**Background**

Our research group studies robots that move by changing shape. We need a walking truss robot for our own experiments. It has four corner nodes and one central node, joined by ten struts whose lengths it can change. It walks by leaning until it tumbles onto its next face. We will build two a year in the university workshop and from bought parts.

**Goals**

- Tumble from face to face on a level indoor floor covered with carpet or a mat, without a tether.
- Carry 0.5 kg of instruments on the top node.
- Run for 0.7 h from a 12 V battery at an average of 60 W.
- Take any strut through its whole range in 12 s or less at standing loads.
- Keep its pose when the power is off.
- Know all ten lengths at switch-on, without a homing run.
- Survive a wrong length command without breaking a strut.

**Constraints**

- Standing at rest, it must fit a floor area of 1.3 m by 1.3 m and be no more than 1.0 m high.
- Mass without instruments: 18 kg at most. One person must be able to lift it by any corner node.
- All drives must lose power within 1 s of a stop command or of lost radio contact.
- A damaged strut must come out with hand tools while the nodes stay closed.
- Use is indoors, dry, at 15 to 30 °C.
- Parts and materials should cost no more than €6,000 a robot. There is no separate budget for tooling.

---

**How far a strut must grow**

I start with the tumble. With equal masses at the four corners, the top node must lean as far in front of the tipping edge as the rear foot lies behind it. For an edge a, the strut between the two then spans 2 × 0.866a = 1.73a. A strut of about 695 mm must therefore grow by at least 0.73 × 695 = 507 mm. The feet also reach beyond their joints, so I want more, and settle on a stroke of 572 mm.

The floor area pulls the other way. With 760 mm between the feet, the centre of the tetrahedron is only 0.612 × 760 = 465 mm from a corner. A single-stage actuator with 572 mm of stroke is longer than that before it has any ends. So each strut is a nested mast: a fixed support tube and four moving stages, each sliding 143 mm. The inner struts run from 322 to 894 mm between ball centres, the rising outer ones from about 660 to 1,232 mm, and the base ones from about 695 to 1,267 mm. All ten have the same drive. The outer struts get their extra length from an aluminium extension tube and an angle bracket behind the drive.

**Pushing a mast with a cord**

Nested screws would need a thread in every stage, and a plain cable only pulls. I use a toothed nylon cord, 6 mm wide, pinned in the innermost rod. It pushes and pulls inside the tubes, and its slack coils in a drum. Steps between the stages carry the sections along.

My truss estimate, with payload and cables at about 15 kg in all, gives 27 N in a strut when standing and 146 N in the front base strut at the end of the reach. That estimate still has to be tested. A 12 V brushed motor gives 0.075 N m at 2 A. Through an 80:1 worm gear, with 0.41 for the losses, and a cord radius of 27 mm, that is 0.075 × 80 × 0.41 / 0.027 = 91 N on the cord. I rate the strut at 75 N, with 165 N for short peaks. The free speed is 2,600 / 80 / 60 × 2π × 27 = 92 mm/s, and about 63 mm/s at the rated force.

A spur gearbox would waste less, but would need a brake to hold the pose. The worm's lead angle is atan(0.8 / 10) = 4.6°, under the 5.7° friction angle of greased gears at 0.1. It should hold unpowered, helped by the drag of the motor's brushes. Two 688 ball bearings take its thrust, so the motor shaft carries torque only.

Five nodes have 15 − 6 = 9 shape freedoms, and there are ten struts. Lengths that don't agree will bind the truss. So a dry clutch sits between wheel and drum: two discs, pressed by a 430 N spring, bear on rings from 18 to 21 mm radius. The spring dishes them, so they press mostly near the inner edge, and I reckon with 18.5 mm. It slips at 2 × 0.32 × 430 × 18.5 / 27 = 189 N on the cord, say 190 N. The friction value is uncertain, so the nut is set against a force gauge. I estimate that the longest strut buckles at about 290 N, so the clutch should slip first. Because the clutch can slip, a motor encoder would lose the length. A draw-wire potentiometer reads the mast itself, and is right at switch-on.

The mast also bends. When a foot rolls over, its stud lies against the socket's flare and may pass an estimated 9 N m. In the 7.5 mm rod of 7075 aluminium that is 9,000 / 41.4 = 217 MPa where it enters the tip adapter, and nominally up to 9,000 / 22.7 = 396 MPa across the 2 mm pin hole inside it. The alloy yields at about 500 MPa, but the hole's notch and fatigue must be reckoned before release. A solid 5 mm rod would see 733 MPa and bend. The tubes are hard-drawn 304 stainless, from 16 mm outside down to 10 mm, with turned brass bushes and sleeves between them, and an acetal collar at the support tube's mouth. At full stroke 35 mm of each stage stay inside the next and its guide.

**Nodes that land on the floor**

Four struts meet at every node and change angle together. Universal joints would need room for their yokes, and pull the struts further from a common point. I choose 14 mm ball joints. Each corner has three on a 20 mm radius round a central one, and the hub has four that face the corners. Each swings 40° from its socket's axis. An O-ring presses an acetal seat on the ball, so that friction keeps the cages from flopping. The stud's neck is 5.4 mm, and 9 N m there means about 570 MPa, hence 42CrMo4, which must come quenched and tempered, with a yield near 900 MPa.

A bare joint plate would land on its electronics. Each corner therefore gets a welded wire cage, a six-sided frustum whose sides lean 20°, so that one side lies flat on the floor. Rings and posts are 4 mm S355 rod. Three 6 mm spokes join the large ring to the node. If someone lifts 18.5 kg along a cage's axis, each spoke carries 60.5 N over 115 mm. Built in at one end only, it sees 60.5 × 115 / 21.2 = 328 MPa, under the 355 MPa yield only if all three share evenly. A 5 mm spoke would see over 550 MPa.

**Made for twenty drives a year**

The cost limit rules out moulds for the drive housings. They are printed in PA12 and their bearing bores machined afterwards. Printing lets one piece hold the drum bowl, gear case, worm tunnel, motor seat and tube socket. The limit also favours plain brushed motors over ten bought servo cylinders. Bushes, seats, studs and adapters are turned from bar, and sheet metal pieces are laser cut. The clear polycarbonate plates are routed. Their screws are locked by nylon patches, because liquid thread lock would crack the plates.

**Power and cables**

Two 6 V, 4.2 Ah NiMH packs in series hold 50 Wh, against 60 × 0.7 = 42 Wh needed. They sit in the top cage with the controller. Trunks with power and an RS-485 bus run to a board in each corner node, and an eight-core lead runs from there to each drive. Cords that follow a moving mast are coiled. Two relays feed all the drives. Their supply dies 0.3 s after the processor's last pulse.

**Putting it together**

First each cage is welded, with its spokes already standing in the node's back disc, and painted. Each mast is nested from the rear, its drive closed, and the two joined. Studs enter their sockets from the back and are shut in by the inner plate, or at the hub by threaded caps. The inner struts go on the hub, then the nodes on their masts, then the outer struts, each as a drive and an extension that its bracket joins in place. A strut slides over plain stud shanks and is held by an M3 dog-point set screw in a groove at each end. At the mast's tip that screw is backed off an eighth of a turn, so the shank can swivel and a turning node doesn't wring the cord.

**Against the brief**

- Tumbling: to be tested. The stroke isn't shown to suffice: my 507 mm leave out the top node's height, and the drawn reach ends just short of tipping, with the rear strut at about 1,225 of its 1,232 mm. A pose that tips must be found with the real masses, or the mast sections lengthened. The 146 N at the end of the reach is about twice the rating and not far under the 165 N peak, so it may last only seconds.
- Payload of 0.5 kg: the drives carry it on my estimate, to be tested. The top plate's other holes all serve the robot's own parts, so four more, for M4 screws, are reserved for the instruments. They stand 80 × 30 mm apart in the strip between the two packs, with 30 mm of height for nuts above the controller.
- 12 V, 60 W, 0.7 h: met on paper, 50 Wh for 42 Wh; to be tested with old packs.
- Whole range in 12 s: met, 572 / 63 = 9.1 s even at the rated force.
- Pose held unpowered: to be tested. The worm's angle promises it, but vibration can lower the friction.
- Lengths at switch-on: met, the draw-wire sensor's 750 mm cover the 572 mm stroke.
- Wrong command: the clutch slips at 190 N, under the estimated 290 N; to be tested.
- Size at rest: met, about 1.1 × 1.0 m and 0.86 m high.
- Mass: met. The budget is 13 kg, and my estimate with payload and all cables is nearer 15 kg, against 18 kg without payload. The drives' peak would run out at about 17 kg, before the brief's limit, so strengthening the cages may add 2 kg at most.
- Lifting by a node: not met. The spokes see 328 MPa at the full 18.5 kg if they share it evenly; a grip on one side of the cage loads one of them more, and 36% of the weight on one spoke already brings it to yield. Before release the spokes, both rings and the back disc that holds the spokes must be made strong enough for such a grip with the whole weight on one spoke. Until then nobody may lift the robot by its cages, not even by two at once, as half the weight is still too much for one spoke. A spoke that just reaches yield under the whole weight needs a section modulus of 181.5 × 115 / 355 = 58.8 mm³, so it is 8.4 mm thick and no longer fits the 8 mm disc. Disc, rings and spokes therefore have to be worked out together, within the 2 kg above. The model doesn't have this strengthening yet.
- Stop within 1 s: the relay circuit takes 0.3 s, which leaves 0.7 s for the relays' release and the radio time-out; the radio time-out is to be tested.
- Strut exchange: met for the outer struts, once their cable ties are cut and the cables wound round them are unplugged and unwound: with the bracket off, the extension has 15 mm to leave its 9.5 mm shank. The inner ones sit among crowded drums and must be tried; their masts must first go in by at least the 9.5 mm of one shank, on a dead drive by pushing until its clutch slips, at about 190 N on the cord.
- Indoors, dry, 15 to 30 °C: this allows open nodes and boards; the motors' heat is to be tested.
- €6,000: not costed; the parts list must be priced before release.

Some weak spots stay open. Nothing cushions the landing, so on a bare hard floor the cages will take a set. For carpet or a mat the landing force has yet to be worked out, and the cages sized or padded for it. A truss drawn nearly flat asks more than the clutches carry, and the controller must keep out of that region. The printed housing is part of each strut's column and bends with it on landing, which has to be tested. The mast has no seal, only the collar's close fit at the tube's mouth. If one acetal wheel tooth takes the whole slip load, it sees about 160 / (8 × 0.8 × 0.43) = 58 MPa, close to acetal's yield of about 65 MPa, so slipping must stay rare. The reach's 146 N already bring at least 45 MPa: the teeth need a fatigue sum, and a wider wheel if it fails.

design.py (build123d, millimetres) builds the pieces and their assembly, and ends with product, the parts list, where each made piece names the folder of its shop programs. Its other words: bodies: what moves as one, the first standing still; joins: how the copies of a body hold; joints: a tree, each at 0 in the pose drawn; loops: pins that close a linkage; couples: gears, screws, belts and cables; springs: their two ends; cables: drawn only; order: each copy with the way it comes from, and how far; show: about six seconds of the product at work; yearly: how many are made in a year; spec: the ratings, loads, sizes and flows of such a product; drives: what moves each axis; tools: tool points with their payload. Part 1 of 3:

FILE: design.py
"""Four-cell tetrahedral walker: four caged corner nodes and a hub, joined by ten telescoping struts."""
import math

from build123d import *


UP = (Align.CENTER, Align.CENTER, Align.MIN)
DOWN = (Align.CENTER, Align.CENTER, Align.MAX)

# ---- Cage. Origin in the middle of the large ring, z away from the hub, a corner on x.
ROD = 4  # cold-drawn rod, of a grade that stays strong beside its welds
LARGE_R, SMALL_R, CAGE_DEPTH = 168, 117, 120  # rings, from the middle to a corner
RING_BEND, RING_SEAM = 6, 0.2
SPOKE_GAP, SPOKE_CHAMFER = 2.4, 1.5  # from the ring's centre line to the welded end
SPOKE_ANGLES, SPOKE_D, SPOKE_HOLE, SPOKE_ROOT_R = (60, 180, 300), 6, 6.1, 32  # they carry the robot when it is lifted by a cage
TAB_ANGLES, TAB_W, TAB_L, TAB_T, TAB_SCREW_R = (90, 210, 330), 12, 15.5, 5, 90
PLATE_R, PLATE_T, PLATE_CORNER = 114, 3, 8  # clear plates
M3_CLEAR, M4_CLEAR = 3.4, 4.5
COS30 = math.cos(math.radians(30))
CORNER_CUT = RING_BEND * (1 / COS30 - 1)
SIDE_LEAN = math.degrees(math.atan((LARGE_R - SMALL_R) * COS30 / CAGE_DEPTH))  # one side of a foot lies flat on the floor
POST_LEAN = math.degrees(math.atan((LARGE_R - SMALL_R) / CAGE_DEPTH))
POST_GAP = ROD / 2 / math.cos(math.radians(POST_LEAN))
POST_L = math.hypot(LARGE_R - SMALL_R, CAGE_DEPTH) - 2 * POST_GAP
OUTER_PLATE_Z = CAGE_DEPTH + ROD / 2 - PLATE_T

# ---- Ball joints, twenty alike
SOCKET_D, BALL_D, BALL_POLE = 14, 13.9, 6.6
STUD_D, STUD_SEAT, SHANK_BORE, SHANK_D, SHANK_L = 9, 11.5, 7, 6.96, 9.5
STUD_GROOVE_D, STUD_GROOVE_W, SET_SCREW_D, SET_SCREW_L, SET_SCREW_AT = 5.6, 2.4, 3, 4, 5  # a set screw stands in the shank's groove, so far from its shoulder
DOG_D, DOG_L = 2, 0.75  # the screw's point, ISO 4028
SWIVEL_PLAY = 0.06  # at a mast's tip the screw is backed off an eighth of a turn: the greased shank swivels there, so that the node can't wring the toothed cord
SOCKET_DEPTH, SOCKET_LIP = 11.2, 4.6  # floor below and rim above the ball's centre
FLARE, FLARE_D, SWING = 63, 21, 40  # half angle of the socket's mouth, and the swing that it leaves
END_CHAMFER = 1.5  # on a strut's ends, to clear the node at full swing
O_BORE, O_CORD, O_SQUEEZED = 7, 2, 1.5  # 90 Shore: 170 N on the ball, and 0.7 N m of friction
SEAT_TOP, SEAT_PLAY = 4, 0.3
CHAMFER = 0.4

# ---- Node discs
DISC_D, DISC_T, DISC_CONE_D, DISC_TOP_D = 104, 6, 70, 48  # the flat top reaches past the outer sockets, so that their studs find a flare at each side
DISC_SCREW_R, SOCKET_R, SOCKET_ANGLES, SOCKET_TILT = 45, 20, (90, 210, 330), 35
DISC_POCKET_RS, DISC_POCKET_DEPTH, DISC_POCKET_CORNER, DISC_RIB = (29, 50), 4, 6.5, 10  # in the back, with a rib to each screw
DISC_WELL_R, DISC_WELL_D, DISC_WELL_DEPTH = 19, 16, 9  # between the sockets
BACK_DISC_T = 8
WINDOW_R, WINDOW_W, WINDOW_ANGLE = 33, 12, 70  # between the spokes, to save weight
BACK_DISC_Z = -BACK_DISC_T / 2
INNER_PLATE_Z = BACK_DISC_Z - PLATE_T
SPOKE_L = LARGE_R - CORNER_CUT - SPOKE_GAP - SPOKE_ROOT_R
SWITCH_AT, SWITCH_HOLE = (84, 0), 6.2

# ---- Hub
HUB_BALL_R, HUB_TOP_D, HUB_D, HUB_WAIST, HUB_BOTTOM_D, HUB_BOTTOM = 20, 25, 51, 5, 34, -19
HUB_DROP = math.degrees(math.asin(1 / 3))  # four sockets at 109.5 degrees
CAP_D, CAP_FLATS, CAP_SEAT, CAP_THREAD, CAP_PITCH, CAP_DEPTH = 22, 19, 0.8, 18, 1, 7
CAP_RELIEF_D, CAP_RELIEF_L, HUB_SPOT_D, HUB_TAP_DEPTH = 16.6, 2, 23, 9.5

# ---- Strut drive. Origin on the mast's axis beside the drum, x toward the tip, y toward the drum, z toward the cover.
CORD_W, CORD_BACK, CORD_TOOTH, CORD_R = 6, 3, 1.2, 27  # toothed nylon cord: its width, its back, the height of its teeth, and its back's radius on the drum
CORD_TOOTH_FOOT, CORD_TOOTH_TIP, TONGUE_W, END_TEETH = 1.9, 1, 4, 9
WALL = 2.5
BOWL_R, BOWL_BOTTOM, SPLIT_Z = 44, -7, 10
CASE_R, CASE_BOTTOM, CASE_BOSS_D, CASE_BOSS_Z = 36.5, -35, 14, -39
LUG_R, LUG_D, LUG_ANGLES, LUG_T = 46.5, 7.5, (65, 135, 225), 3
RIB_ANGLES, RIB_W, RIB_H = (0, 60, 120), 2, 1.5
PAD_X, PAD_SCREWS_Y, PAD_W, PAD_BOTTOM = -51, (14, 45), 48, -10
GUSSETS_Y, GUSSET_T, GUSSET_Z = (-20, 0, 20), 3, -32  # from the pad down the gear case: they lead the strut's bending past the open bowl
NECK = [(20, -7), (64, -7), (70, 9), (117, 15), (117, 29), (74, 47), (30, 58)]  # between bowl and motor
SOCKET_OD, SOCKET_END = 22, 66
PILOT_SMALL, PILOT_LARGE = 2.3, 2.8  # for 2.9 and 3.5 mm thread-forming screws
PRINT_PLAY = 0.3
COVER_TOP, COVER_TOP_R, COVER_RING_R, COVER_BOSS_Z, COVER_LIP_Z = 27.5, 39, (14, 29), 19.3, 8
KEY_ANGLE, KEY_W = 180, 5  # locks the cord guide in the pad

# ---- Motor and worm gear
MOTOR_ANGLE, MOTOR_ROLL, MOTOR_Z, MOTOR_FRONT = 25, 15, -26, 34
MOTOR_D, MOTOR_L, MOTOR_CAP, MOTOR_TABS, MOTOR_BOSS_D, MOTOR_BOSS_H = 35.8, 70, 7, 5, 13, 4.5  # the long can, with the face of size 555
MOTOR_SHAFT_D, MOTOR_SHAFT_FLAT, MOTOR_SHAFT_L, MOTOR_SCREW_R, MOTOR_TAB_R, MOTOR_WALL = 5, 2, 15, 12.5, 12, 3
SADDLE_Z, SADDLE_W, SADDLE_T = -30, 51, 9
TUNNEL_D, TUNNEL_END = 21, 60
MODULE, TEETH, PRESSURE_ANGLE, BACKLASH, CENTRE_PLAY = 0.8, 80, 20, 0.08, 0.05
WHEEL_W, WHEEL_HUB_D, WHEEL_HUB_H, WHEEL_BORE = 8, 22, 6, 12
WHEEL_HOLES, WHEEL_HOLE_R, WHEEL_HOLE_D = 6, 20, 15
BEARING_BORE, BEARING_D, BEARING_W, INNER_RING_D, OUTER_RING_BORE = 8, 16, 5, 10.6, 10.8  # ball bearing 688: one at each end of the worm takes its thrust
WORM_D, WORM_L, WORM_SHANK_D, WORM_COLLAR_D, WORM_COLLAR_L, WORM_START, WORM_END, WORM_PLAY = 10, 16, 7.6, 10, 3, 5, 57, 0.2
WORM_JOURNAL_D, BEARING_SEAT = BEARING_BORE + 0.01, BEARING_D - 0.02  # m5 and N7, for bearings with C3 play
WORM_BORE, COUPLING_L, COUPLING_PLAY = 5.3, 11, 0.1  # the motor's shaft lies loose in a D-shaped hole, and carries torque only
PILOT_PLAY, RACE_RELIEF_D, RACE_RELIEF_L = 0.05, 13.8, 0.5
LEAD = math.pi * MODULE
HELIX = math.degrees(math.atan(MODULE / WORM_D))  # under 5 degrees: with the drag of the motor's brushes, the worm holds the strut without power
WHEEL_R = MODULE * TEETH / 2
WHEEL_Z = MOTOR_Z - WHEEL_W / 2

# ---- Spindle, slip clutch and drum
JOURNAL_BORE, JOURNAL_D, SPINDLE_BOTTOM, SPINDLE_TOP = 6, 5.92, -38, 28
FLANGE_D, FLANGE_T, KNURL_D, KNURL_L = 16, 2.3, 12.06, 12
SPINDLE_D, SPINDLE_FLAT, SPINDLE_THREAD, SPINDLE_RELIEF_D, SPINDLE_RELIEF_L, SPINDLE_STEP, THREAD_TOP = 9.94, 4.2, 8, 6.3, 2.5, 6, 19
CLUTCH_D, CLUTCH_T, CLUTCH_PLAY = 42, 2, 0.2
CLUTCH_FACE_R, CLUTCH_FACE_H = 18, 0.5  # the discs bear only at their rims, on a raised ring on each side of the drum's floor
SPRING_D, SPRING_WIRE, SPRING_COILS, SPRING_FITTED, SPRING_FREE = 18, 3, 2, 16, 19.5  # 430 N; the nut is set against a force gauge, to slip at 190 N on the cord
WASHER_D, WASHER_BORE, WASHER_T = 24, 8.4, 2
DRUM_BORE, DRUM_R, DRUM_WALL, DRUM_TOP, DRUM_TOP_R, DRUM_RIM_R, DRUM_RIM_Z = 10, 24, 2, 24, 35.5, 37.5, 4
DRUM_TEETH, DRUM_TOOTH_H, DRUM_TOOTH_W = 54, 1.4, 5.6  # module 1; they reach 1.1 into the cord's teeth
GUIDE_WALL_R, GUIDE_ROOF_T, GUIDE_RAMP, GUIDE_RAMP_END = 28.7, 1.2, (170, 30), -30
GUIDE_POCKET_R, GUIDE_POCKET_W, GUIDE_POCKET_DEPTH, GUIDE_POCKET_ANGLE, GUIDE_POCKET_STARTS = 35, 8.5, 6, 75, (-10, 85, 180)
CUP_WALL, CUP_GAP = 1.5, 0.8  # the guide's cup and the drum's skirt keep grease off the clutch
CORD_PITCH = 2 * math.pi * CORD_R / DRUM_TEETH
CLUTCH_Z = WHEEL_Z + WHEEL_W + WHEEL_HUB_H
FLAT_FROM = CLUTCH_Z - 0.3
DRUM_Z = CLUTCH_Z + CLUTCH_T
DRUM_FLOOR_Z = DRUM_Z + CLUTCH_FACE_H
UPPER_CLUTCH_Z = DRUM_FLOOR_Z + WALL + CLUTCH_FACE_H
SPRING_Z = UPPER_CLUTCH_Z + CLUTCH_T
GUIDE_Z = BOWL_BOTTOM + WALL
CUP_Z = WHEEL_Z + WHEEL_W + CUP_GAP
TRACK_Z = CORD_W / 2 + PRINT_PLAY  # half the height of the cord's track
TRACK_W = CORD_BACK + CORD_TOOTH + 2 * PRINT_PLAY

# ---- Mast: hard-drawn tubes in steps of 2 mm, with a greased brass bush and sleeve between each two
TUBE_DS, TUBE_WALLS = (16, 14, 12, 10, 7.5), (0.5, 0.5, 0.5, 0.75)
TUBE_D, MAST_ROD_D = TUBE_DS[0], TUBE_DS[-1]
TUBE_X, SECTION_L, STROKE = 34, 178, 572
MAST_PLAY, GLUE_PLAY, LEAD_IN = 0.2, 0.06, (0.15, 0.6)
BUSH_L, BUSH_FLANGE, SLEEVE_FLOOR = 9, 1, 1.5
CORD_HOLE_D, CORD_HOLE_L, CORD_PIN_D, CORD_PIN_L, CORD_PIN_Z = 5.2, 16, 1.5, 8, 7  # the cord's end is trimmed to a tongue and pinned in the rod
COLLAR_D, COLLAR_L, COLLAR_NOSE, COLLAR_END, COLLAR_THREAD, COLLAR_PITCH = 20, 26, 1, 214, 17, 0.75
NIPPLE_L, NIPPLE_SEAT_L, NIPPLE_NOSE_D, NIPPLE_NOSE_L = 16, 8, 16, 2
ADAPTER_D, ADAPTER_L, ADAPTER_BORE_L, ADAPTER_WEB_D = 13, 21, 9.5, 6
ADAPTER_GROOVE_D, ADAPTER_GROOVE_W, ADAPTER_GROOVE_Z = 11, 2, 10
TIP_PIN_D, TIP_PIN_L, TIP_PIN_Z, ADAPTER_SCREW_TURN = 2, 12, 5, 65  # a pin through adapter and rod carries the strut's pull, and sets where the set screw stands
TUBE_BORES = [d - 2 * wall for d, wall in zip(TUBE_DS, TUBE_WALLS)] + [CORD_HOLE_D]
NIPPLE_X = COLLAR_END - COLLAR_L
TUBE_L = NIPPLE_X + NIPPLE_SEAT_L - TUBE_X
TAIL_X = [TUBE_X] + [COLLAR_END - SECTION_L + k * BUSH_FLANGE for k in range(4)]  # each stage's rear end, mast drawn in
SLEEVE_L = SECTION_L - STROKE / 4 - BUSH_L - BUSH_FLANGE  # at full stroke 35 mm of each stage stay in the next
ADAPTER_X = TAIL_X[4] + SECTION_L
MAST_ROD_L = SECTION_L + ADAPTER_BORE_L
TIP_X = ADAPTER_X + ADAPTER_L + STUD_SEAT  # centre of the tip's ball, mast drawn in

# ---- Rear ends
RISING_REAR_X, BASE_REAR_X = -410, -445  # centre of an outer strut's rear ball
EXTENSION_D, EXTENSION_WALL, EXTENSION_END, EXTENSION_SCREWS_X, EXTENSION_TIE_X = 12, 3, -66, (-71, -93), -82
SHANK_BORE_L = SHANK_L + 1
RISING_SCREW_TURN, BASE_SCREW_TURN = 100, 210  # where the set screw stands on an extension, from the drive's y
BRACKET_T, BRACKET_W, BRACKET_BEND, BRACKET_END, BRACKET_TOP, BRACKET_HOLE, BRACKET_CORNER = 6, 20, 9, -102, 57, 3.9, 3
END_PLATE_T, END_PLATE_W, END_PLATE_TOP = 10, 17, 52
INNER_REAR_X = PAD_X - END_PLATE_T - STUD_SEAT

# ---- Length sensor and its wire guide
SENSOR_AT, SENSOR_D, SENSOR_H, SENSOR_EARS = (84, 22), 44, 16, 27
SENSOR_SEAM_Z, SENSOR_LID_SCREWS = 11, 12
WIRE_Y, WIRE_Z, WIRE_GUIDE_X, WIRE_GUIDE_L, WIRE_GUIDE_Y = 10, 14, 160, 20, 20
WIRE_ANGLE = math.degrees(math.atan2(WIRE_Z, WIRE_Y))

# ---- Boards: outline, holes, and where the plugs stand
BOARD_T, BOARD_CORNER, BOARD_HOLE = 1.6, 3, 3.2
SMALL_PLUG_H, LARGE_PLUG_H, TERMINAL_PITCH, PACK_PLUG_L, PACK_PLUG_PITCH = 7, 13, 5, 16, 7.2  # JST XH, Mini-Fit Jr, screw terminal, XT60
DRIVER_SIZE, DRIVER_HOLES, DRIVER_Z = (46, 52), [(0, -21.5), (0, 21.5)], -47
DRIVER_INPUT, DRIVER_SENSOR, DRIVER_MOTOR = (-16.5, -6), (-18, 14), (17, 0)
NODE_BOARD_SIZE, NODE_BOARD_HOLES = (120, 60), [(x, y) for x in (-50, 50) for y in (-25, 25)]
NODE_TRUNK, NODE_OUTLETS = (0, -22), [(-28, 23), (0, 23), (28, 23)]
CONTROLLER_SIZE, CONTROLLER_HOLES = (140, 140), [(x, y) for x in (-65, 65) for y in (-62, 62)]
CONTROLLER_TRUNKS, CONTROLLER_PACK, CONTROLLER_SWITCH = {"B": (-42, -62), "A": (-14, -62), "D": (14, -62), "C": (42, -62)}, (54, 46), (26, 63)
MAIN_FUSES, FUSE_HATCH = [(16, 42), (36, 42)], (12, 18)
BOX_AT, BOX_SIZE, BOX_WALL, BOX_SCREWS = (19, 44), (86, 26, 34), 1.5, [(4, 53), (26, 35)]  # the black box on the controller
BOX_VENTS, BOX_VENT, BOX_NOTCH = (16, 30), (9, 12), (17.5, 11)
FOOT_STANDOFF, TOP_STANDOFF, STANDOFF_TAP = 15, 30, 8
PACK_SIZE, PACK_Y, TIE_X, TIE_W, TIE_T = (120, 46, 24), 53, 35, 4.8, 1.2
INSTRUMENT_HOLES = [(x, y) for x in (-40, 40) for y in (-15, 15)]  # in the top plate, between the packs

# ---- Cables, and where they are tied: at two stations on each side of an inner plate, and on a bridge under each gear case
TRUNK_D, COIL_D, COIL_R, LEAD_D, WIRE_D, PACK_WIRE_D = 6, 5, 9, 4, 1.6, 4
CABLE_TIE_W, CABLE_TIE_T, TIE_BAR_W = 2.5, 1, 6.2
STATION_R, STATION_Y = 88, 14
STATIONS = {(a, side): Rot(0, 0, a) * Pos(STATION_R, side * STATION_Y, 0) for a in range(30, 360, 60) for side in (-1, 1)}
LINE_PLUG_SIZE, LINE_PLUG_AT, LINE_PLUG_SLOPE = (28, 14, 10), (-28, 0, 30), 65  # in each trunk, above its tie in the top cage
BRIDGE_Y, BRIDGE_L, BRIDGE_GAP = 5, 12, 2
BRIDGE = Pos(0, BRIDGE_Y, CASE_BOTTOM - BRIDGE_GAP) * Rot(180, 0, 0)

# ---- Pose
EDGE = 760  # between the feet
FEET = {"B": (210, 2, 0), "C": (330, -12, -60), "D": (90, 2, 0)}  # bearing, turn on the floor, turn about its own axis
TOP_AT, TOP_TILT, TOP_TURN = (14, 1, 706), -28, 14  # the top cage leans back on its joints
HUB_AT, HUB_TILT = (-9, -20, 229), 13  # the hub leans forward on its joints
# Each strut from its rear node to the node at its tip, and the way its drum points
STRUTS = {"EA": (-1, 0, 0), "EB": (0, 0, -1), "EC": (0, 0, -1), "ED": (0, 0, -1), "AB": (8, -1, -5), "AC": (-8, -3, -5),
          "DA": (0, -8, -6), "BC": (0, 0, -1), "DB": (-7, 4, -3), "CD": (0, 0, -1)}


def polar(r, angle, z=0):
    return Vector(r * math.cos(math.radians(angle)), r * math.sin(math.radians(angle)), z)


def half_section(*points):
    """The outline (radius, z) of a turned piece."""
    with BuildSketch(Plane.XZ) as section:
        Polygon(*points, align=None)
    return section.sketch


DRUM_AXIS = Pos(0, CORD_R, 0)
MOTOR_WAY = polar(1, MOTOR_ANGLE)
MESH = Vector(0, CORD_R) + polar(WHEEL_R + WORM_D / 2 + CENTRE_PLAY, MOTOR_ANGLE - 90, MOTOR_Z)
MOTOR_FACE = Plane(MESH + MOTOR_WAY * MOTOR_FRONT, x_dir=(0, 0, 1), z_dir=-MOTOR_WAY).location  # z along the shaft
MOTOR_SEAT = MOTOR_FACE * Rot(0, 0, -MOTOR_ROLL)
MOTOR_SCREWS = [MOTOR_SEAT * Pos(x, 0, MOTOR_WALL) for x in (-MOTOR_SCREW_R, MOTOR_SCREW_R)]
DRIVER_SEAT = Plane(MESH + MOTOR_WAY * (MOTOR_FRONT - SADDLE_Z) + Vector(0, 0, DRIVER_Z - MOTOR_Z), x_dir=MOTOR_WAY, z_dir=(0, 0, -1)).location
SENSOR_SCREWS = [(SENSOR_AT[0] + x, SENSOR_AT[1]) for x in (-SENSOR_EARS, SENSOR_EARS)]
ALONG = Plane.YZ.location  # lays a turned piece along the strut


# ---- Cage and node

def ring(corner_r):
    # The ends are butt-welded; their seam is drawn open
    with BuildPart() as part:
        with BuildLine() as path:
            seam = Vector(RING_SEAM / 2, -corner_r * COS30)
            FilletPolyline(seam, *(polar(corner_r, 300 + 60 * k) for k in range(6)), (-seam.X, seam.Y), radius=RING_BEND)
        with BuildSketch(Plane(seam, z_dir=(1, 0, 0))):
            Circle(ROD / 2)
        sweep(path=path.wire())
    return part.part


def make_large_ring():
    return ring(LARGE_R)


def make_small_ring():
    return ring(SMALL_R)


def make_post():
    """Both ends are cut to lie flat on the rings."""
    cut = Plane.XY.rotated((0, POST_LEAN, 0))
    with BuildPart() as post:
        with Locations((0, 0, -ROD)):
            Cylinder(ROD / 2, POST_L + 2 * ROD, align=UP)
        split(bisect_by=cut, keep=Keep.TOP)
        split(bisect_by=Plane((0, 0, POST_L), z_dir=cut.z_dir), keep=Keep.BOTTOM)
    return post.part


def make_spoke():
    with BuildPart() as spoke:
        with BuildSketch(Plane.YZ):
            Circle(SPOKE_D / 2)
        extrude(amount=SPOKE_L)
        chamfer(spoke.edges().filter_by(GeomType.CIRCLE), SPOKE_CHAMFER)
    return spoke.part


TAB_EDGE = SMALL_R * COS30 - 1.8  # welded to the small ring


def make_plate_tab():
    with BuildPart() as tab:
        with BuildSketch() as outline:
            with Locations((TAB_EDGE - TAB_SCREW_R - TAB_L / 2, 0)):
                Rectangle(TAB_L, TAB_W)
            fillet(outline.vertices().group_by(Axis.X)[0], 4)
            Circle(2, mode=Mode.SUBTRACT)  # M4
        extrude(amount=TAB_T)
    return tab.part


TAB_HOLES = [(*tuple(polar(TAB_SCREW_R, a))[:2], M4_CLEAR) for a in TAB_ANGLES]
DISC_HOLES = [(*tuple(polar(DISC_SCREW_R, 30 + 60 * k))[:2], M4_CLEAR) for k in range(6)]
INNER_PLATE_HOLES = DISC_HOLES + [(*SWITCH_AT, SWITCH_HOLE)] + [
    (*tuple((station * Pos(0, side * (TIE_BAR_W + CABLE_TIE_T) / 2, 0)).position)[:2], M3_CLEAR) for station in STATIONS.values() for side in (-1, 1)]
FOOT_PLATE_HOLES = TAB_HOLES + [(x, y, M3_CLEAR) for x, y in NODE_BOARD_HOLES]
TIES = [(x, y) for y in (-PACK_Y, PACK_Y) for x in (-TIE_X, TIE_X)]
TOP_PLATE_HOLES = TAB_HOLES + [(x, y, M3_CLEAR) for x, y in CONTROLLER_HOLES] + [(x, y, M4_CLEAR) for x, y in INSTRUMENT_HOLES] + [
    (x, y + side * (PACK_SIZE[1] + TIE_T) / 2, 5.5) for x, y in TIES for side in (-1, 1)]


def clear_plate(holes):
    with BuildPart() as plate:
        with BuildSketch() as outline:
            RegularPolygon(PLATE_R, 6)
            fillet(outline.vertices(), PLATE_CORNER)
        extrude(amount=PLATE_T)
        for x, y, d in holes:
            with Locations((x, y, PLATE_T)):
                Hole(d / 2)
    return plate.part


def make_inner_plate():
    return clear_plate(INNER_PLATE_HOLES)


def make_foot_plate():
    return clear_plate(FOOT_PLATE_HOLES)


def make_top_plate():
    return clear_plate(TOP_PLATE_HOLES)


def make_back_disc():
    """The spokes stand in holes in its rim."""
    with BuildPart() as disc:
        Cylinder(DISC_D / 2, BACK_DISC_T, align=UP)
        with Locations(*((x, y, BACK_DISC_T) for x, y, _ in DISC_HOLES)):
            Hole(M4_CLEAR / 2)
        with BuildSketch():
            for angle in SPOKE_ANGLES:
                with BuildLine(mode=Mode.PRIVATE):
                    middle = CenterArc((0, 0), WINDOW_R, angle + 60 - WINDOW_ANGLE / 2, WINDOW_ANGLE)
                SlotArc(middle, WINDOW_W)
        extrude(amount=BACK_DISC_T, mode=Mode.SUBTRACT)
        with Locations(*(Rot(0, 0, a) * Pos(SPOKE_ROOT_R, 0, BACK_DISC_T / 2) * ALONG for a in SPOKE_ANGLES)):
            Cylinder(SPOKE_HOLE / 2, DISC_D, align=UP, mode=Mode.SUBTRACT)
    return disc.part


# Ball centres in the node disc, z along the middle of each mouth. The disc's own z points to the hub.
DISC_SOCKETS = [Pos(0, 0, SOCKET_DEPTH)] + [Rot(0, 0, -a) * Pos(SOCKET_R, 0, SOCKET_DEPTH) * Rot(0, SOCKET_TILT, 0) for a in SOCKET_ANGLES]
DISC_H = SOCKET_DEPTH + SOCKET_LIP
DISC_WELLS = [polar(DISC_WELL_R, a) for a in SOCKET_ANGLES]
DISC_POCKET_PITCH = 360 // len(DISC_HOLES)


def disc_pocket():
    """The outline of the pocket on x, between two ribs."""
    with BuildSketch() as pocket:
        Circle(DISC_POCKET_RS[1])
        Circle(DISC_POCKET_RS[0], mode=Mode.SUBTRACT)
        with Locations((DISC_RIB / 2 / math.sin(math.radians(DISC_POCKET_PITCH / 2)), 0)):
            Polygon((0, 0), *(polar(DISC_D, side * DISC_POCKET_PITCH / 2) for side in (-1, 1)), align=None, mode=Mode.INTERSECT)
        fillet(pocket.vertices().filter_by(lambda v: abs(v.Y) > 1), DISC_POCKET_CORNER)
    return pocket.sketch


def make_node_disc():
    """Four ball sockets, bored from the back and flared toward their struts."""
    rise = FLARE_D / 2 / math.tan(math.radians(FLARE))
    mouth = revolve(half_section((0, 0), (FLARE_D / 2, rise), (FLARE_D / 2, FLARE_D), (0, FLARE_D)), Axis.Z)
    pocket = extrude(disc_pocket(), amount=DISC_POCKET_DEPTH)
    with BuildPart() as disc:
        revolve(half_section((0, 0), (DISC_D / 2, 0), (DISC_D / 2, DISC_T - CHAMFER), (DISC_D / 2 - CHAMFER, DISC_T), (DISC_CONE_D / 2, DISC_T),
                             (DISC_TOP_D / 2, DISC_H), (0, DISC_H)), Axis.Z)
        for socket in DISC_SOCKETS:
            with Locations(socket.position):
                Cylinder(SOCKET_D / 2, SOCKET_DEPTH, align=DOWN, mode=Mode.SUBTRACT)
                Sphere(SOCKET_D / 2, arc_size1=0, align=UP, mode=Mode.SUBTRACT)
            with Locations((socket.position.X, socket.position.Y, 0)):
                Cone(SOCKET_D / 2 + CHAMFER, SOCKET_D / 2, CHAMFER, align=UP, mode=Mode.SUBTRACT)
            with Locations(socket):
                add(mouth, mode=Mode.SUBTRACT)
        with Locations(*((x, y, DISC_T) for x, y, _ in DISC_HOLES)):
            Hole(2)  # M4
        with PolarLocations(0, len(DISC_HOLES)):
            add(pocket, mode=Mode.SUBTRACT)
        with Locations(*DISC_WELLS):
            Cylinder(DISC_WELL_D / 2, DISC_WELL_DEPTH, align=UP, mode=Mode.SUBTRACT)
    return disc.part


BALL_POLE_R = math.sqrt(BALL_D**2 / 4 - BALL_POLE**2)
STUD_END, GROOVE_Z = STUD_SEAT + SHANK_L, STUD_SEAT + SET_SCREW_AT
NECK_ANGLE = math.radians(FLARE - SWING)
STUD_SHANK = [(BALL_D / 2 * math.sin(NECK_ANGLE), BALL_D / 2 * math.cos(NECK_ANGLE)), (STUD_D / 2, STUD_D / 2 / math.tan(NECK_ANGLE)), (STUD_D / 2, STUD_SEAT),
              (SHANK_D / 2, STUD_SEAT), (SHANK_D / 2, STUD_END - CHAMFER), (SHANK_D / 2 - CHAMFER, STUD_END)]


def make_ball_stud():
    """Its neck is a cone, 5.4 mm at the ball. At the end of its swing it lies flat on the socket's flare, and rolls the cage over with up to 9 N m."""
    with BuildPart() as stud:
        with BuildSketch(Plane.XZ):
            with BuildLine():
                Polyline(*STUD_SHANK, (0, STUD_END), (0, -BALL_POLE), (BALL_POLE_R, -BALL_POLE))
                ThreePointArc((BALL_POLE_R, -BALL_POLE), (BALL_D / 2, 0), STUD_SHANK[0])
            make_face()
            with Locations((STUD_GROOVE_D / 2, GROOVE_Z)):
                Rectangle(STUD_D, STUD_GROOVE_W, align=(Align.MIN, Align.CENTER), mode=Mode.SUBTRACT)
        revolve(axis=Axis.Z)
    return stud.part


SEAT_APEX = BALL_D / 2 * math.sqrt(2)
SEAT_SHOULDER, SEAT_BOTTOM = O_SQUEEZED - SOCKET_DEPTH, SEAT_PLAY - SOCKET_DEPTH


def make_ball_seat():
    """A cup that an O-ring presses on the ball, so that the joint keeps its place by friction. Origin at the ball's centre."""
    with BuildPart() as seat:
        revolve(half_section((0, SEAT_BOTTOM), (O_BORE / 2, SEAT_BOTTOM), (O_BORE / 2, SEAT_SHOULDER), (BALL_D / 2, SEAT_SHOULDER),
                             (BALL_D / 2, -SEAT_TOP - CHAMFER), (BALL_D / 2 - CHAMFER, -SEAT_TOP), (SEAT_APEX - SEAT_TOP, -SEAT_TOP), (0, -SEAT_APEX)), Axis.Z)
    return seat.part


HUB_ANGLES = (210, 330, 90)
HUB_SOCKETS = [Pos(0, 0, HUB_BALL_R)] + [Rot(0, 0, a) * Rot(0, 90 + HUB_DROP, 0) * Pos(0, 0, HUB_BALL_R) for a in HUB_ANGLES]
HUB_TOP = HUB_BALL_R + CAP_SEAT


def make_hub():
    with BuildPart() as hub:
        revolve(half_section((0, HUB_BOTTOM), (HUB_BOTTOM_D / 2, HUB_BOTTOM), (HUB_D / 2, HUB_WAIST), (HUB_TOP_D / 2, HUB_TOP), (0, HUB_TOP)), Axis.Z)
        with Locations(*(socket * Pos(0, 0, CAP_SEAT) for socket in HUB_SOCKETS)):
            Cylinder(HUB_SPOT_D / 2, 6, align=UP, mode=Mode.SUBTRACT)
            Cylinder(CAP_THREAD / 2, HUB_TAP_DEPTH, align=DOWN, mode=Mode.SUBTRACT)
            Cylinder((CAP_THREAD - CAP_PITCH) / 2, CAP_SEAT + SOCKET_DEPTH, align=DOWN, mode=Mode.SUBTRACT)
    return hub.part


CAP_LIP = polar(SOCKET_D / 2, 90 - FLARE)
CAP_MOUTH_R = SOCKET_LIP * math.tan(math.radians(FLARE))


def make_hub_cap():
    with BuildPart() as cap:
        with BuildSketch(Plane.XZ):
            with BuildLine():
                Polyline(CAP_LIP, (CAP_MOUTH_R, SOCKET_LIP), (CAP_D / 2, SOCKET_LIP), (CAP_D / 2, CAP_SEAT), (CAP_RELIEF_D / 2, CAP_SEAT),
                         (CAP_RELIEF_D / 2, CAP_SEAT - CAP_RELIEF_L), (CAP_THREAD / 2, CAP_SEAT - CAP_RELIEF_L), (CAP_THREAD / 2, 0.6 - CAP_DEPTH),
                         (CAP_THREAD / 2 - 0.6, -CAP_DEPTH), (SOCKET_D / 2 + CHAMFER, -CAP_DEPTH), (SOCKET_D / 2, CHAMFER - CAP_DEPTH), (SOCKET_D / 2, 0))
                RadiusArc((SOCKET_D / 2, 0), CAP_LIP, -SOCKET_D / 2)
            make_face()
        revolve(axis=Axis.Z)
        Box(2 * CAP_D, CAP_FLATS, 2 * CAP_D, mode=Mode.INTERSECT)  # spanner flats
    return cap.part


# ---- Drive

def make_housing():
    """Drum bowl, gear case, worm tunnel, motor seat and tube socket in one."""
    with BuildPart() as housing:
        with BuildSketch(Plane.XY.offset(BOWL_BOTTOM)) as neck:
            Polygon(*NECK, align=None)
            fillet(neck.vertices().filter_by(lambda v: v.X > SOCKET_END), 6)
        extrude(amount=SPLIT_Z - BOWL_BOTTOM)
        with BuildSketch(Plane.XY.offset(BOWL_BOTTOM)):  # pocket on the motor's side
            offset(neck.sketch_local, -WALL, kind=Kind.INTERSECTION)
            with Locations(DRUM_AXIS):
                Circle(BOWL_R - 1, mode=Mode.SUBTRACT)
            with Locations(*SENSOR_SCREWS):
                Circle(LUG_D / 2, mode=Mode.SUBTRACT)
        extrude(amount=SPLIT_Z - WALL - BOWL_BOTTOM, mode=Mode.SUBTRACT)
        with BuildSketch(Plane.XY.offset(BOWL_BOTTOM)):  # bowl, with its lugs
            with Locations(DRUM_AXIS):
                Circle(BOWL_R)
                with Locations(*(polar(LUG_R, a) for a in LUG_ANGLES)):
                    Circle(LUG_D / 2)
        extrude(amount=SPLIT_Z - BOWL_BOTTOM)
        with BuildSketch(Plane.XY.offset(PAD_BOTTOM)) as pad:  # for the bracket; it runs out into the two lugs beside it
            with Locations(DRUM_AXIS):
                lugs = [polar(LUG_R, a) for a in LUG_ANGLES[1:]]
                Polygon((0, 0), lugs[0], (PAD_X, PAD_W / 2), (PAD_X, -PAD_W / 2), lugs[1], align=None)
                with Locations(*lugs):
                    Circle(LUG_D / 2)
            fillet(pad.vertices().group_by(Axis.X)[0], 2)
        extrude(amount=SPLIT_Z - PAD_BOTTOM)
        for y in GUSSETS_Y:
            foot = -math.sqrt((CASE_R - WALL / 2)**2 - y**2)
            with BuildSketch(Plane.XZ.offset(-CORD_R - y)):
                Polygon((PAD_X, PAD_BOTTOM), (foot, GUSSET_Z), (foot, PAD_BOTTOM), align=None)
            extrude(amount=GUSSET_T / 2, both=True)
        with BuildPart(mode=Mode.PRIVATE) as case:
            with Locations((0, 0, CASE_BOTTOM)):
                Cylinder(CASE_R, BOWL_BOTTOM - CASE_BOTTOM, align=UP)
            fillet(case.edges().filter_by(GeomType.CIRCLE).sort_by(Axis.Z)[0], WALL)
            with Locations(*(Pos(0, 0, CASE_BOTTOM) * Rot(0, 0, a) for a in RIB_ANGLES)):
                Box(2 * (CASE_R - 2 * WALL - 2), RIB_W, RIB_H, align=DOWN)
            with Locations((0, 0, CASE_BOTTOM)):
                Cylinder(CASE_BOSS_D / 2, CASE_BOTTOM - CASE_BOSS_Z, align=DOWN)
        with Locations(DRUM_AXIS):
            add(case.part)
        with Locations(BRIDGE * Pos(0, 0, PLATE_T)):
            Box(BRIDGE_L, TIE_BAR_W, PLATE_T + BRIDGE_GAP, align=DOWN)
        with Locations(BRIDGE):
            Box(2 * CABLE_TIE_W, TIE_BAR_W + 4 * CABLE_TIE_T, BRIDGE_GAP, align=DOWN, mode=Mode.SUBTRACT)
        with Locations(MOTOR_FACE):
            Cylinder(TUNNEL_D / 2, TUNNEL_END, align=UP)
            Cylinder(MOTOR_D / 2 + 2, MOTOR_WALL, align=UP)
        with BuildSketch(Plane(MOTOR_FACE).offset(SADDLE_Z)):  # two cheeks beside the motor, which carry the driver
            with Locations((DRIVER_Z - MOTOR_Z, 0)):
                Rectangle(BOWL_BOTTOM + WALL - DRIVER_Z, SADDLE_W, align=(Align.MIN, Align.CENTER))
            Circle(MOTOR_D / 2 + PRINT_PLAY, mode=Mode.SUBTRACT)
            Rectangle(MOTOR_D, MOTOR_D - 1, align=(Align.MAX, Align.CENTER), mode=Mode.SUBTRACT)
        extrude(amount=SADDLE_T / 2, both=True)
        with Locations(Pos(TUBE_X - 10, 0, 0) * ALONG):
            Cylinder(SOCKET_OD / 2, SOCKET_END - TUBE_X + 10, align=UP)
        split(bisect_by=Plane.XY.offset(SPLIT_Z), keep=Keep.BOTTOM)
        with Locations(DRUM_AXIS * Pos(0, 0, GUIDE_Z)):
            Cylinder(BOWL_R - WALL, BOWL_R, align=UP, mode=Mode.SUBTRACT)
            Cylinder(CASE_R - WALL, GUIDE_Z - CASE_BOTTOM - WALL, align=DOWN, mode=Mode.SUBTRACT)
            with Locations(Rot(0, 0, KEY_ANGLE)):
                Box(BOWL_R - 0.5, KEY_W + PRINT_PLAY, BOWL_R, align=(Align.MIN, Align.CENTER, Align.MIN), mode=Mode.SUBTRACT)
        with Locations(DRUM_AXIS * Pos(0, 0, CASE_BOTTOM + WALL)):
            CounterSinkHole(JOURNAL_BORE / 2, JOURNAL_BORE / 2 + CHAMFER, 2 * WALL + 4, counter_sink_angle=90)
        with Locations(MOTOR_FACE):
            Cylinder(MOTOR_D / 2 + PRINT_PLAY, MOTOR_L / 3, align=DOWN, mode=Mode.SUBTRACT)
            Cylinder(BEARING_SEAT / 2, WORM_END + WORM_PLAY, align=UP, mode=Mode.SUBTRACT)  # one bore for both bearings and the motor's pilot
            Cylinder(RACE_RELIEF_D / 2, WORM_END + WORM_PLAY + RACE_RELIEF_L, align=UP, mode=Mode.SUBTRACT)
            Cone(BEARING_SEAT / 2 + CHAMFER, BEARING_SEAT / 2, CHAMFER, align=UP, mode=Mode.SUBTRACT)
        with Locations(*MOTOR_SCREWS):
            Cylinder(M3_CLEAR / 2, MOTOR_WALL, align=DOWN, mode=Mode.SUBTRACT)
            Cylinder(3.1, TUNNEL_END, align=UP, mode=Mode.SUBTRACT)
        with Locations(Pos(TUBE_X, 0, 0) * ALONG):
            Cylinder(TUBE_D / 2 + 0.1, SOCKET_END, align=UP, mode=Mode.SUBTRACT)
        with Locations((TUBE_X, CORD_TOOTH / 2, 0)):
            Box(TUBE_X, TRACK_W, 2 * TRACK_Z, mode=Mode.SUBTRACT)
        with Locations(Pos(SOCKET_END, 0, 0) * ALONG):
            Cone(TUBE_D / 2, TUBE_D / 2 + 0.8, 0.8, align=DOWN, mode=Mode.SUBTRACT)
        with Locations(*(DRUM_AXIS * Pos(polar(LUG_R, a, SPLIT_Z)) for a in LUG_ANGLES), *(Pos(x, y, SPLIT_Z) for x, y in SENSOR_SCREWS),
                       *(DRIVER_SEAT * Pos(x, y) for x, y in DRIVER_HOLES)):
            Cylinder(PILOT_SMALL / 2, 10, align=DOWN, mode=Mode.SUBTRACT)
        with Locations(*(Pos(PAD_X, y, 0) * ALONG for y in PAD_SCREWS_Y)):
            Cylinder(PILOT_LARGE / 2, 16, align=UP, mode=Mode.SUBTRACT)
    return housing.part


def make_cover():
    lip_r, inside = BOWL_R - WALL - PRINT_PLAY / 2, COVER_TOP - WALL
    with BuildPart() as cover:
        with BuildSketch(Plane.XZ) as section:
            Polygon((0, COVER_BOSS_Z), (CASE_BOSS_D / 2, COVER_BOSS_Z), (CASE_BOSS_D / 2, inside), (COVER_TOP_R - 2, inside), (lip_r - 2, SPLIT_Z + LUG_T),
                    (lip_r - 2, COVER_LIP_Z), (lip_r - 0.5, COVER_LIP_Z), (lip_r, COVER_LIP_Z + 0.5), (lip_r, SPLIT_Z), (BOWL_R, SPLIT_Z), (BOWL_R, SPLIT_Z + LUG_T),
                    (BOWL_R - 2, SPLIT_Z + LUG_T), (COVER_TOP_R, COVER_TOP), (COVER_RING_R[1] + 2, COVER_TOP), (COVER_RING_R[1], COVER_TOP + 1.2),
                    (COVER_RING_R[0] + 2, COVER_TOP + 1.2), (COVER_RING_R[0], COVER_TOP), (CASE_BOSS_D / 2, COVER_TOP), (CASE_BOSS_D / 2 - 1, COVER_TOP + 1.5),
                    (0, COVER_TOP + 1.5), align=None)
            fillet(section.vertices().filter_by(lambda v: abs(v.X - COVER_TOP_R) < 0.01), 2)
        revolve(axis=Axis.Z)
        with Locations(*(polar(LUG_R, a, SPLIT_Z) for a in LUG_ANGLES)):
            Cylinder(LUG_D / 2, LUG_T, align=UP)
            Cylinder(BOARD_HOLE / 2, LUG_T, align=UP, mode=Mode.SUBTRACT)
        with Locations(Pos(0, 0, COVER_BOSS_Z) * Rot(180, 0, 0)):
            CounterSinkHole(JOURNAL_BORE / 2, JOURNAL_BORE / 2 + CHAMFER, COVER_TOP, counter_sink_angle=90)
    return cover.part


def make_cord_guide():
    """Holds the cord against the drum's teeth for a quarter turn, then lifts it over a ramp into the drum. Its cup shuts the clutch off from the greased worm."""
    rim_r, track_r = BOWL_R - WALL - PRINT_PLAY / 2, DRUM_R + DRUM_TOOTH_H + 0.5
    cup_r, lip_r = DRUM_R + 0.5, WHEEL_HUB_D / 2 + PRINT_PLAY
    foot, head = (polar(CORD_R, a) for a in GUIDE_RAMP)
    with BuildPart() as guide:
        revolve(half_section((lip_r, CUP_Z), (cup_r + CUP_WALL, CUP_Z), (cup_r + CUP_WALL, GUIDE_Z), (rim_r - CHAMFER, GUIDE_Z), (rim_r, GUIDE_Z + CHAMFER),
                             (rim_r, COVER_LIP_Z), (rim_r - WALL, COVER_LIP_Z), (rim_r - WALL, TRACK_Z), (GUIDE_WALL_R, TRACK_Z), (GUIDE_WALL_R, -TRACK_Z),
                             (cup_r, -TRACK_Z), (cup_r, CUP_Z + CUP_WALL), (lip_r + CUP_WALL, CUP_Z + CUP_WALL), (lip_r + CUP_WALL, CLUTCH_Z - CUP_GAP),
                             (lip_r, CLUTCH_Z - CUP_GAP)), Axis.Z)
        with BuildPart(mode=Mode.PRIVATE) as ramp:
            with BuildSketch(Plane.XY.offset(-TRACK_Z)):
                Circle(GUIDE_WALL_R + 1)
                Circle(track_r, mode=Mode.SUBTRACT)
                Polygon((0, 0), *(polar(2 * BOWL_R, a) for a in (GUIDE_RAMP_END, GUIDE_RAMP[1], 90, GUIDE_RAMP[0] - 15)), align=None, mode=Mode.INTERSECT)
            extrude(amount=2 * TRACK_Z)
            slope = head - foot + Vector(0, 0, 2 * TRACK_Z)
            with Locations(Plane(foot - Vector(0, 0, TRACK_Z), x_dir=slope, z_dir=slope.cross(foot + head)).location):
                Box(4 * BOWL_R, BOWL_R, 10, align=UP, mode=Mode.SUBTRACT)
        add(ramp.part)
        with BuildSketch(Plane.XY.offset(TRACK_Z)):  # a roof, so that the cord can't climb off the teeth
            Circle(GUIDE_WALL_R + DRUM_WALL)
            Circle(track_r, mode=Mode.SUBTRACT)
            Rectangle(BOWL_R, BOWL_R, align=(Align.MAX, Align.MAX), mode=Mode.INTERSECT)
        extrude(amount=GUIDE_ROOF_T)
        with Locations((0, CORD_TOOTH / 2 - CORD_R, 0)):
            Box(BOWL_R, TRACK_W, 2 * TRACK_Z, align=(Align.MIN, Align.CENTER, Align.CENTER), mode=Mode.SUBTRACT)
        with Locations((TUBE_X - PRINT_PLAY, -CORD_R, 0)):  # room for the support tube's end
            Box(BOWL_R, TUBE_D + 2 * PRINT_PLAY, BOWL_R, align=(Align.MIN, Align.CENTER, Align.CENTER), mode=Mode.SUBTRACT)
        with Locations(Rot(0, 0, KEY_ANGLE) * Pos(rim_r, 0, GUIDE_Z)):
            Box(3.6, KEY_W, COVER_LIP_Z - GUIDE_Z, align=UP)
        with BuildSketch(Plane.XY.offset(GUIDE_Z)):
            for start in GUIDE_POCKET_STARTS:
                with BuildLine(mode=Mode.PRIVATE):
                    middle = CenterArc((0, 0), GUIDE_POCKET_R, start, GUIDE_POCKET_ANGLE)
                SlotArc(middle, GUIDE_POCKET_W)
        extrude(amount=GUIDE_POCKET_DEPTH, mode=Mode.SUBTRACT)
    return guide.part


def make_drum():
    """A cup for the clutch, a toothed ring that drives the cord, and an outer wall inside which the slack coils."""
    skirt = CUP_Z + CUP_WALL + CUP_GAP
    with BuildPart() as drum:
        revolve(half_section((DRUM_BORE / 2, DRUM_FLOOR_Z), (CLUTCH_FACE_R, DRUM_FLOOR_Z), (CLUTCH_FACE_R, DRUM_Z),
                             (DRUM_R - DRUM_WALL, DRUM_Z), (DRUM_R - DRUM_WALL, skirt), (DRUM_R, skirt),
                             (DRUM_R, DRUM_TOP - DRUM_WALL), (DRUM_TOP_R - DRUM_WALL + 0.2, DRUM_TOP - DRUM_WALL),
                             (DRUM_RIM_R - DRUM_WALL, DRUM_RIM_Z), (DRUM_RIM_R, DRUM_RIM_Z), (DRUM_TOP_R, DRUM_TOP), (DRUM_R - DRUM_WALL, DRUM_TOP),
                             (DRUM_R - DRUM_WALL, UPPER_CLUTCH_Z), (CLUTCH_FACE_R, UPPER_CLUTCH_Z), (CLUTCH_FACE_R, DRUM_FLOOR_Z + WALL),
                             (DRUM_BORE / 2, DRUM_FLOOR_Z + WALL)), Axis.Z)
        with BuildSketch(Plane.XY.offset(0.2 - DRUM_TOOTH_W / 2)):
            with PolarLocations(DRUM_R, DRUM_TEETH):
                Polygon((-0.5, -1.1), (DRUM_TOOTH_H, -0.45), (DRUM_TOOTH_H, 0.45), (-0.5, 1.1), align=None)
        extrude(amount=DRUM_TOOTH_W)
    return drum.part


def flank_angle(r):
    """Half the angle that a tooth of the worm wheel takes at radius r."""
    involute = lambda a: math.tan(a) - a
    pressure = math.radians(PRESSURE_ANGLE)
    return math.degrees((LEAD - BACKLASH) / 4 / WHEEL_R + involute(pressure) - involute(math.acos(WHEEL_R * math.cos(pressure) / r)))


WHEEL_TWIST = math.degrees(WHEEL_W * math.tan(math.radians(HELIX)) / WHEEL_R)


def make_worm_wheel():
    radii = (WHEEL_R - 1.25 * MODULE, WHEEL_R, WHEEL_R + MODULE)
    with BuildSketch() as teeth:
        with BuildLine():
            for k in range(TEETH):
                middle = k * 360 / TEETH
                rising, falling = ([polar(r, middle + side * flank_angle(r)) for r in radii] for side in (-1, 1))
                ThreePointArc(*rising)
                Line(rising[2], falling[2])
                ThreePointArc(*falling)
                Line(falling[0], polar(radii[0], middle + 360 / TEETH - flank_angle(radii[0])))
        make_face()
    rims = [Pos(0, 0, z) * Rot(0, 0, turn) * teeth.sketch.face().outer_wire() for z, turn in ((0, 0), (WHEEL_W, WHEEL_TWIST))]
    with BuildPart() as wheel:
        add(Solid.make_loft(rims, ruled=True))
        Cylinder(WHEEL_HUB_D / 2, WHEEL_W + WHEEL_HUB_H, align=UP)
        Hole(WHEEL_BORE / 2)
        with PolarLocations(WHEEL_HOLE_R, WHEEL_HOLES):
            Hole(WHEEL_HOLE_D / 2)
    return wheel.part


WORM_TOP_R, WORM_ROOT_R = WORM_D / 2 + MODULE, WORM_D / 2 - 1.25 * MODULE
WORM_FROM, WORM_TO = MOTOR_FRONT - WORM_L / 2, MOTOR_FRONT + WORM_L / 2
BEARINGS_Z = (WORM_START, WORM_END - BEARING_W)


def worm_end(end, way, thread):
    """Journal, collar, shank and bevel, from one end of the worm inward."""
    collar = end + way * BEARING_W
    shank = collar + way * WORM_COLLAR_L
    return [(WORM_JOURNAL_D / 2 - CHAMFER, end), (WORM_JOURNAL_D / 2, end + way * CHAMFER), (WORM_JOURNAL_D / 2, collar), (WORM_COLLAR_D / 2, collar),
            (WORM_COLLAR_D / 2, shank), (WORM_SHANK_D / 2, shank), (WORM_SHANK_D / 2, thread), (WORM_TOP_R, thread + way * 2)]


WORM_NEAR, WORM_FAR = worm_end(WORM_START, 1, WORM_FROM), worm_end(WORM_END, -1, WORM_TO)


def groove_width(r):
    return (LEAD + BACKLASH) / 2 + 2 * (r - WORM_D / 2) * math.tan(math.radians(PRESSURE_ANGLE))


def make_worm():
    """One start, right-handed. Origin on the motor's face."""
    with BuildSketch(Plane.XZ) as groove:
        Polygon(*((r, side * groove_width(r) / 2) for r, side in ((WORM_ROOT_R, -1), (WORM_TOP_R + 0.2, -1), (WORM_TOP_R + 0.2, 1), (WORM_ROOT_R, 1))), align=None)
    turn = sweep(groove.sketch, Helix(LEAD, LEAD, WORM_D / 2), is_frenet=True)
    with BuildPart() as worm:
        revolve(half_section((0, WORM_START), *WORM_NEAR, *WORM_FAR[::-1], (0, WORM_END)), Axis.Z)
        with Locations((0, 0, WORM_START + COUPLING_L)):
            Cylinder(WORM_BORE / 2, WORM_END, align=UP, mode=Mode.SUBTRACT)
        with BuildSketch(Plane.XY.offset(WORM_START)):
            Circle(MOTOR_SHAFT_D / 2 + COUPLING_PLAY)
            with Locations((MOTOR_SHAFT_FLAT + COUPLING_PLAY, 0)):
                Rectangle(WORM_D, WORM_D, align=(Align.MIN, Align.CENTER), mode=Mode.SUBTRACT)
        extrude(amount=COUPLING_L, mode=Mode.SUBTRACT)
        for k in range(-4, 4):
            with Locations((0, 0, MOTOR_FRONT + (k - 0.25) * LEAD)):
                add(turn, mode=Mode.SUBTRACT)
    return worm.part

PILOT_OUTSIDE = [(BEARING_D / 2 - CHAMFER, WORM_START), ((BEARING_D - PILOT_PLAY) / 2, WORM_START - CHAMFER), ((BEARING_D - PILOT_PLAY) / 2, 0)]
PILOT_BORE = [(RACE_RELIEF_D / 2, WORM_START), ((MOTOR_BOSS_D + PILOT_PLAY) / 2, WORM_START - RACE_RELIEF_L), ((MOTOR_BOSS_D + PILOT_PLAY) / 2, CHAMFER),
              ((MOTOR_BOSS_D + PILOT_PLAY) / 2 + CHAMFER, 0)]


def make_pilot_ring():
    """Centres the motor in the bearings' bore, and backs the near bearing."""
    return turned_ring(PILOT_OUTSIDE, PILOT_BORE)


SPINDLE_OUTLINE = [(JOURNAL_D / 2 - CHAMFER, SPINDLE_TOP), (JOURNAL_D / 2, SPINDLE_TOP - CHAMFER), (JOURNAL_D / 2, THREAD_TOP), (SPINDLE_THREAD / 2 - 0.8, THREAD_TOP),
                   (SPINDLE_THREAD / 2, THREAD_TOP - 0.8), (SPINDLE_THREAD / 2, SPINDLE_STEP + SPINDLE_RELIEF_L), (SPINDLE_RELIEF_D / 2, SPINDLE_STEP + SPINDLE_RELIEF_L),
                   (SPINDLE_RELIEF_D / 2, SPINDLE_STEP), (SPINDLE_D / 2 - CHAMFER, SPINDLE_STEP), (SPINDLE_D / 2, SPINDLE_STEP - CHAMFER),
                   (SPINDLE_D / 2, WHEEL_Z + KNURL_L), (KNURL_D / 2 - CHAMFER, WHEEL_Z + KNURL_L),
                   (KNURL_D / 2, WHEEL_Z + KNURL_L - CHAMFER), (KNURL_D / 2, WHEEL_Z), (FLANGE_D / 2, WHEEL_Z), (FLANGE_D / 2, WHEEL_Z - FLANGE_T),
                   (JOURNAL_D / 2, WHEEL_Z - FLANGE_T), (JOURNAL_D / 2, SPINDLE_BOTTOM + CHAMFER), (JOURNAL_D / 2 - CHAMFER, SPINDLE_BOTTOM)]


def make_spindle():
    """The wheel is pressed on its knurl; two flats drive the clutch discs."""
    with BuildPart() as spindle:
        revolve(half_section((0, SPINDLE_TOP), *SPINDLE_OUTLINE, (0, SPINDLE_BOTTOM)), Axis.Z)
        with Locations((0, 0, FLAT_FROM)), PolarLocations(SPINDLE_FLAT, 2):
            Box(SPINDLE_D, SPINDLE_D, SPINDLE_STEP + SPINDLE_RELIEF_L - CLUTCH_Z, align=(Align.MIN, Align.CENTER, Align.MIN), mode=Mode.SUBTRACT)
    return spindle.part


def make_clutch_disc():
    with BuildPart() as disc:
        with BuildSketch():
            Circle(CLUTCH_D / 2)
            with BuildSketch(mode=Mode.SUBTRACT):
                Circle((DRUM_BORE + CLUTCH_PLAY) / 2)
                with PolarLocations(SPINDLE_FLAT + CLUTCH_PLAY / 2, 2):
                    Rectangle(SPINDLE_D, SPINDLE_D, align=(Align.MIN, Align.CENTER), mode=Mode.SUBTRACT)
        extrude(amount=CLUTCH_T)
    return disc.part


def tube(d, wall, length):
    with BuildPart() as part:
        with BuildSketch():
            Circle(d / 2)
            Circle(d / 2 - wall, mode=Mode.SUBTRACT)
        extrude(amount=length)
    return part.part


def make_clutch_spring():
    return tube(SPRING_D, SPRING_WIRE, SPRING_FITTED)


# ---- Mast and strut ends

def make_support_tube():
    return tube(TUBE_D, TUBE_WALLS[0], TUBE_L)


def make_mast_section_14():
    return tube(TUBE_DS[1], TUBE_WALLS[1], SECTION_L)


def make_mast_section_12():
    return tube(TUBE_DS[2], TUBE_WALLS[2], SECTION_L)


def make_mast_section_10():
    return tube(TUBE_DS[3], TUBE_WALLS[3], SECTION_L)


def bush_outline(stage):
    """Outside and bore, from the thin end. Origin on the section's mouth."""
    seat_r, flange_r, bore_r = (TUBE_BORES[stage] - GLUE_PLAY) / 2, TUBE_DS[stage - 1] / 2, (TUBE_DS[stage + 1] + MAST_PLAY) / 2
    return ([(seat_r - LEAD_IN[0], -BUSH_L), (seat_r, LEAD_IN[1] - BUSH_L), (seat_r, 0), (flange_r, 0), (flange_r, BUSH_FLANGE)],
            [(bore_r, -BUSH_L), (bore_r, BUSH_FLANGE)])


def sleeve_outline(stage):
    """Outside and bore, from the thin end. Origin on the stage's rear end."""
    seat_r, outer_r, bore_r = (TUBE_DS[stage] + GLUE_PLAY) / 2, (TUBE_BORES[stage - 1] - MAST_PLAY) / 2, TUBE_BORES[stage] / 2
    return ([(outer_r, SLEEVE_L), (outer_r, LEAD_IN[1] - SLEEVE_FLOOR), (outer_r - LEAD_IN[0], -SLEEVE_FLOOR)],
            [(seat_r + LEAD_IN[0], SLEEVE_L), (seat_r, SLEEVE_L - LEAD_IN[1]), (seat_r, 0), (bore_r, 0), (bore_r, CHAMFER - SLEEVE_FLOOR), (bore_r + CHAMFER, -SLEEVE_FLOOR)])


def turned_ring(outside, bore):
    with BuildPart() as part:
        revolve(half_section(*outside, *bore[::-1]), Axis.Z)
    return part.part


# A bush is bonded in the mouth of each section, and a sleeve on the tail of the next stage, each against its shoulder. They guide it, and meet at the end of
# its stroke. Drawn in, each bush's flange stops on the one behind it. In the support tube the collar takes the place of the bush.
def make_bush_14():
    return turned_ring(*bush_outline(1))


def make_bush_12():
    return turned_ring(*bush_outline(2))


def make_bush_10():
    return turned_ring(*bush_outline(3))


def make_sleeve_14():
    return turned_ring(*sleeve_outline(1))


def make_sleeve_12():
    return turned_ring(*sleeve_outline(2))


def make_sleeve_10():
    return turned_ring(*sleeve_outline(3))


CORD_PIN, TIP_PIN = (Pos(0, 0, z) * Plane.XZ.location for z in (CORD_PIN_Z, TIP_PIN_Z))


def make_rod_sleeve():
    with BuildPart() as sleeve:
        add(turned_ring(*sleeve_outline(4)))
        with Locations(CORD_PIN):
            Cylinder(CORD_PIN_D / 2, TUBE_D, mode=Mode.SUBTRACT)
    return sleeve.part


def make_mast_rod():
    r = MAST_ROD_D / 2
    with BuildPart() as rod:
        revolve(half_section((0, CORD_HOLE_L), (CORD_HOLE_D / 2, CORD_HOLE_L), (CORD_HOLE_D / 2, 0), (r - CHAMFER, 0), (r, CHAMFER),
                             (r, MAST_ROD_L - CHAMFER), (r - CHAMFER, MAST_ROD_L), (0, MAST_ROD_L)), Axis.Z)
        with Locations(CORD_PIN):
            Cylinder(CORD_PIN_D / 2, TUBE_D, mode=Mode.SUBTRACT)
        with Locations(Pos(0, 0, SECTION_L) * TIP_PIN):
            Cylinder(TIP_PIN_D / 2, TUBE_D, mode=Mode.SUBTRACT)
    return rod.part


NIPPLE_THREAD = (NIPPLE_SEAT_L + 0.5, NIPPLE_L - NIPPLE_NOSE_L)
NIPPLE_OUTSIDE = [(NIPPLE_NOSE_D / 2, NIPPLE_L), (NIPPLE_NOSE_D / 2, NIPPLE_THREAD[1]), (COLLAR_THREAD / 2, NIPPLE_THREAD[1] - 0.5), (COLLAR_THREAD / 2, 0)]
NIPPLE_BORE = [(TUBE_BORES[0] / 2 + LEAD_IN[0], NIPPLE_L), (TUBE_BORES[0] / 2, NIPPLE_L - LEAD_IN[1]), (TUBE_BORES[0] / 2, NIPPLE_SEAT_L),
               ((TUBE_D + GLUE_PLAY) / 2, NIPPLE_SEAT_L), ((TUBE_D + GLUE_PLAY) / 2, LEAD_IN[1]), ((TUBE_D + GLUE_PLAY) / 2 + LEAD_IN[0], 0)]


def make_tube_nipple():
    """Gives the thin support tube a thread for the collar."""
    return turned_ring(NIPPLE_OUTSIDE, NIPPLE_BORE)


COLLAR_CORE, COLLAR_SKIRT, COLLAR_MOUTH = COLLAR_THREAD - COLLAR_PITCH, COLLAR_THREAD + 0.1, TUBE_DS[1] + MAST_PLAY
COLLAR_TAP = (NIPPLE_THREAD[0] + COLLAR_PITCH, NIPPLE_L - 1.2)
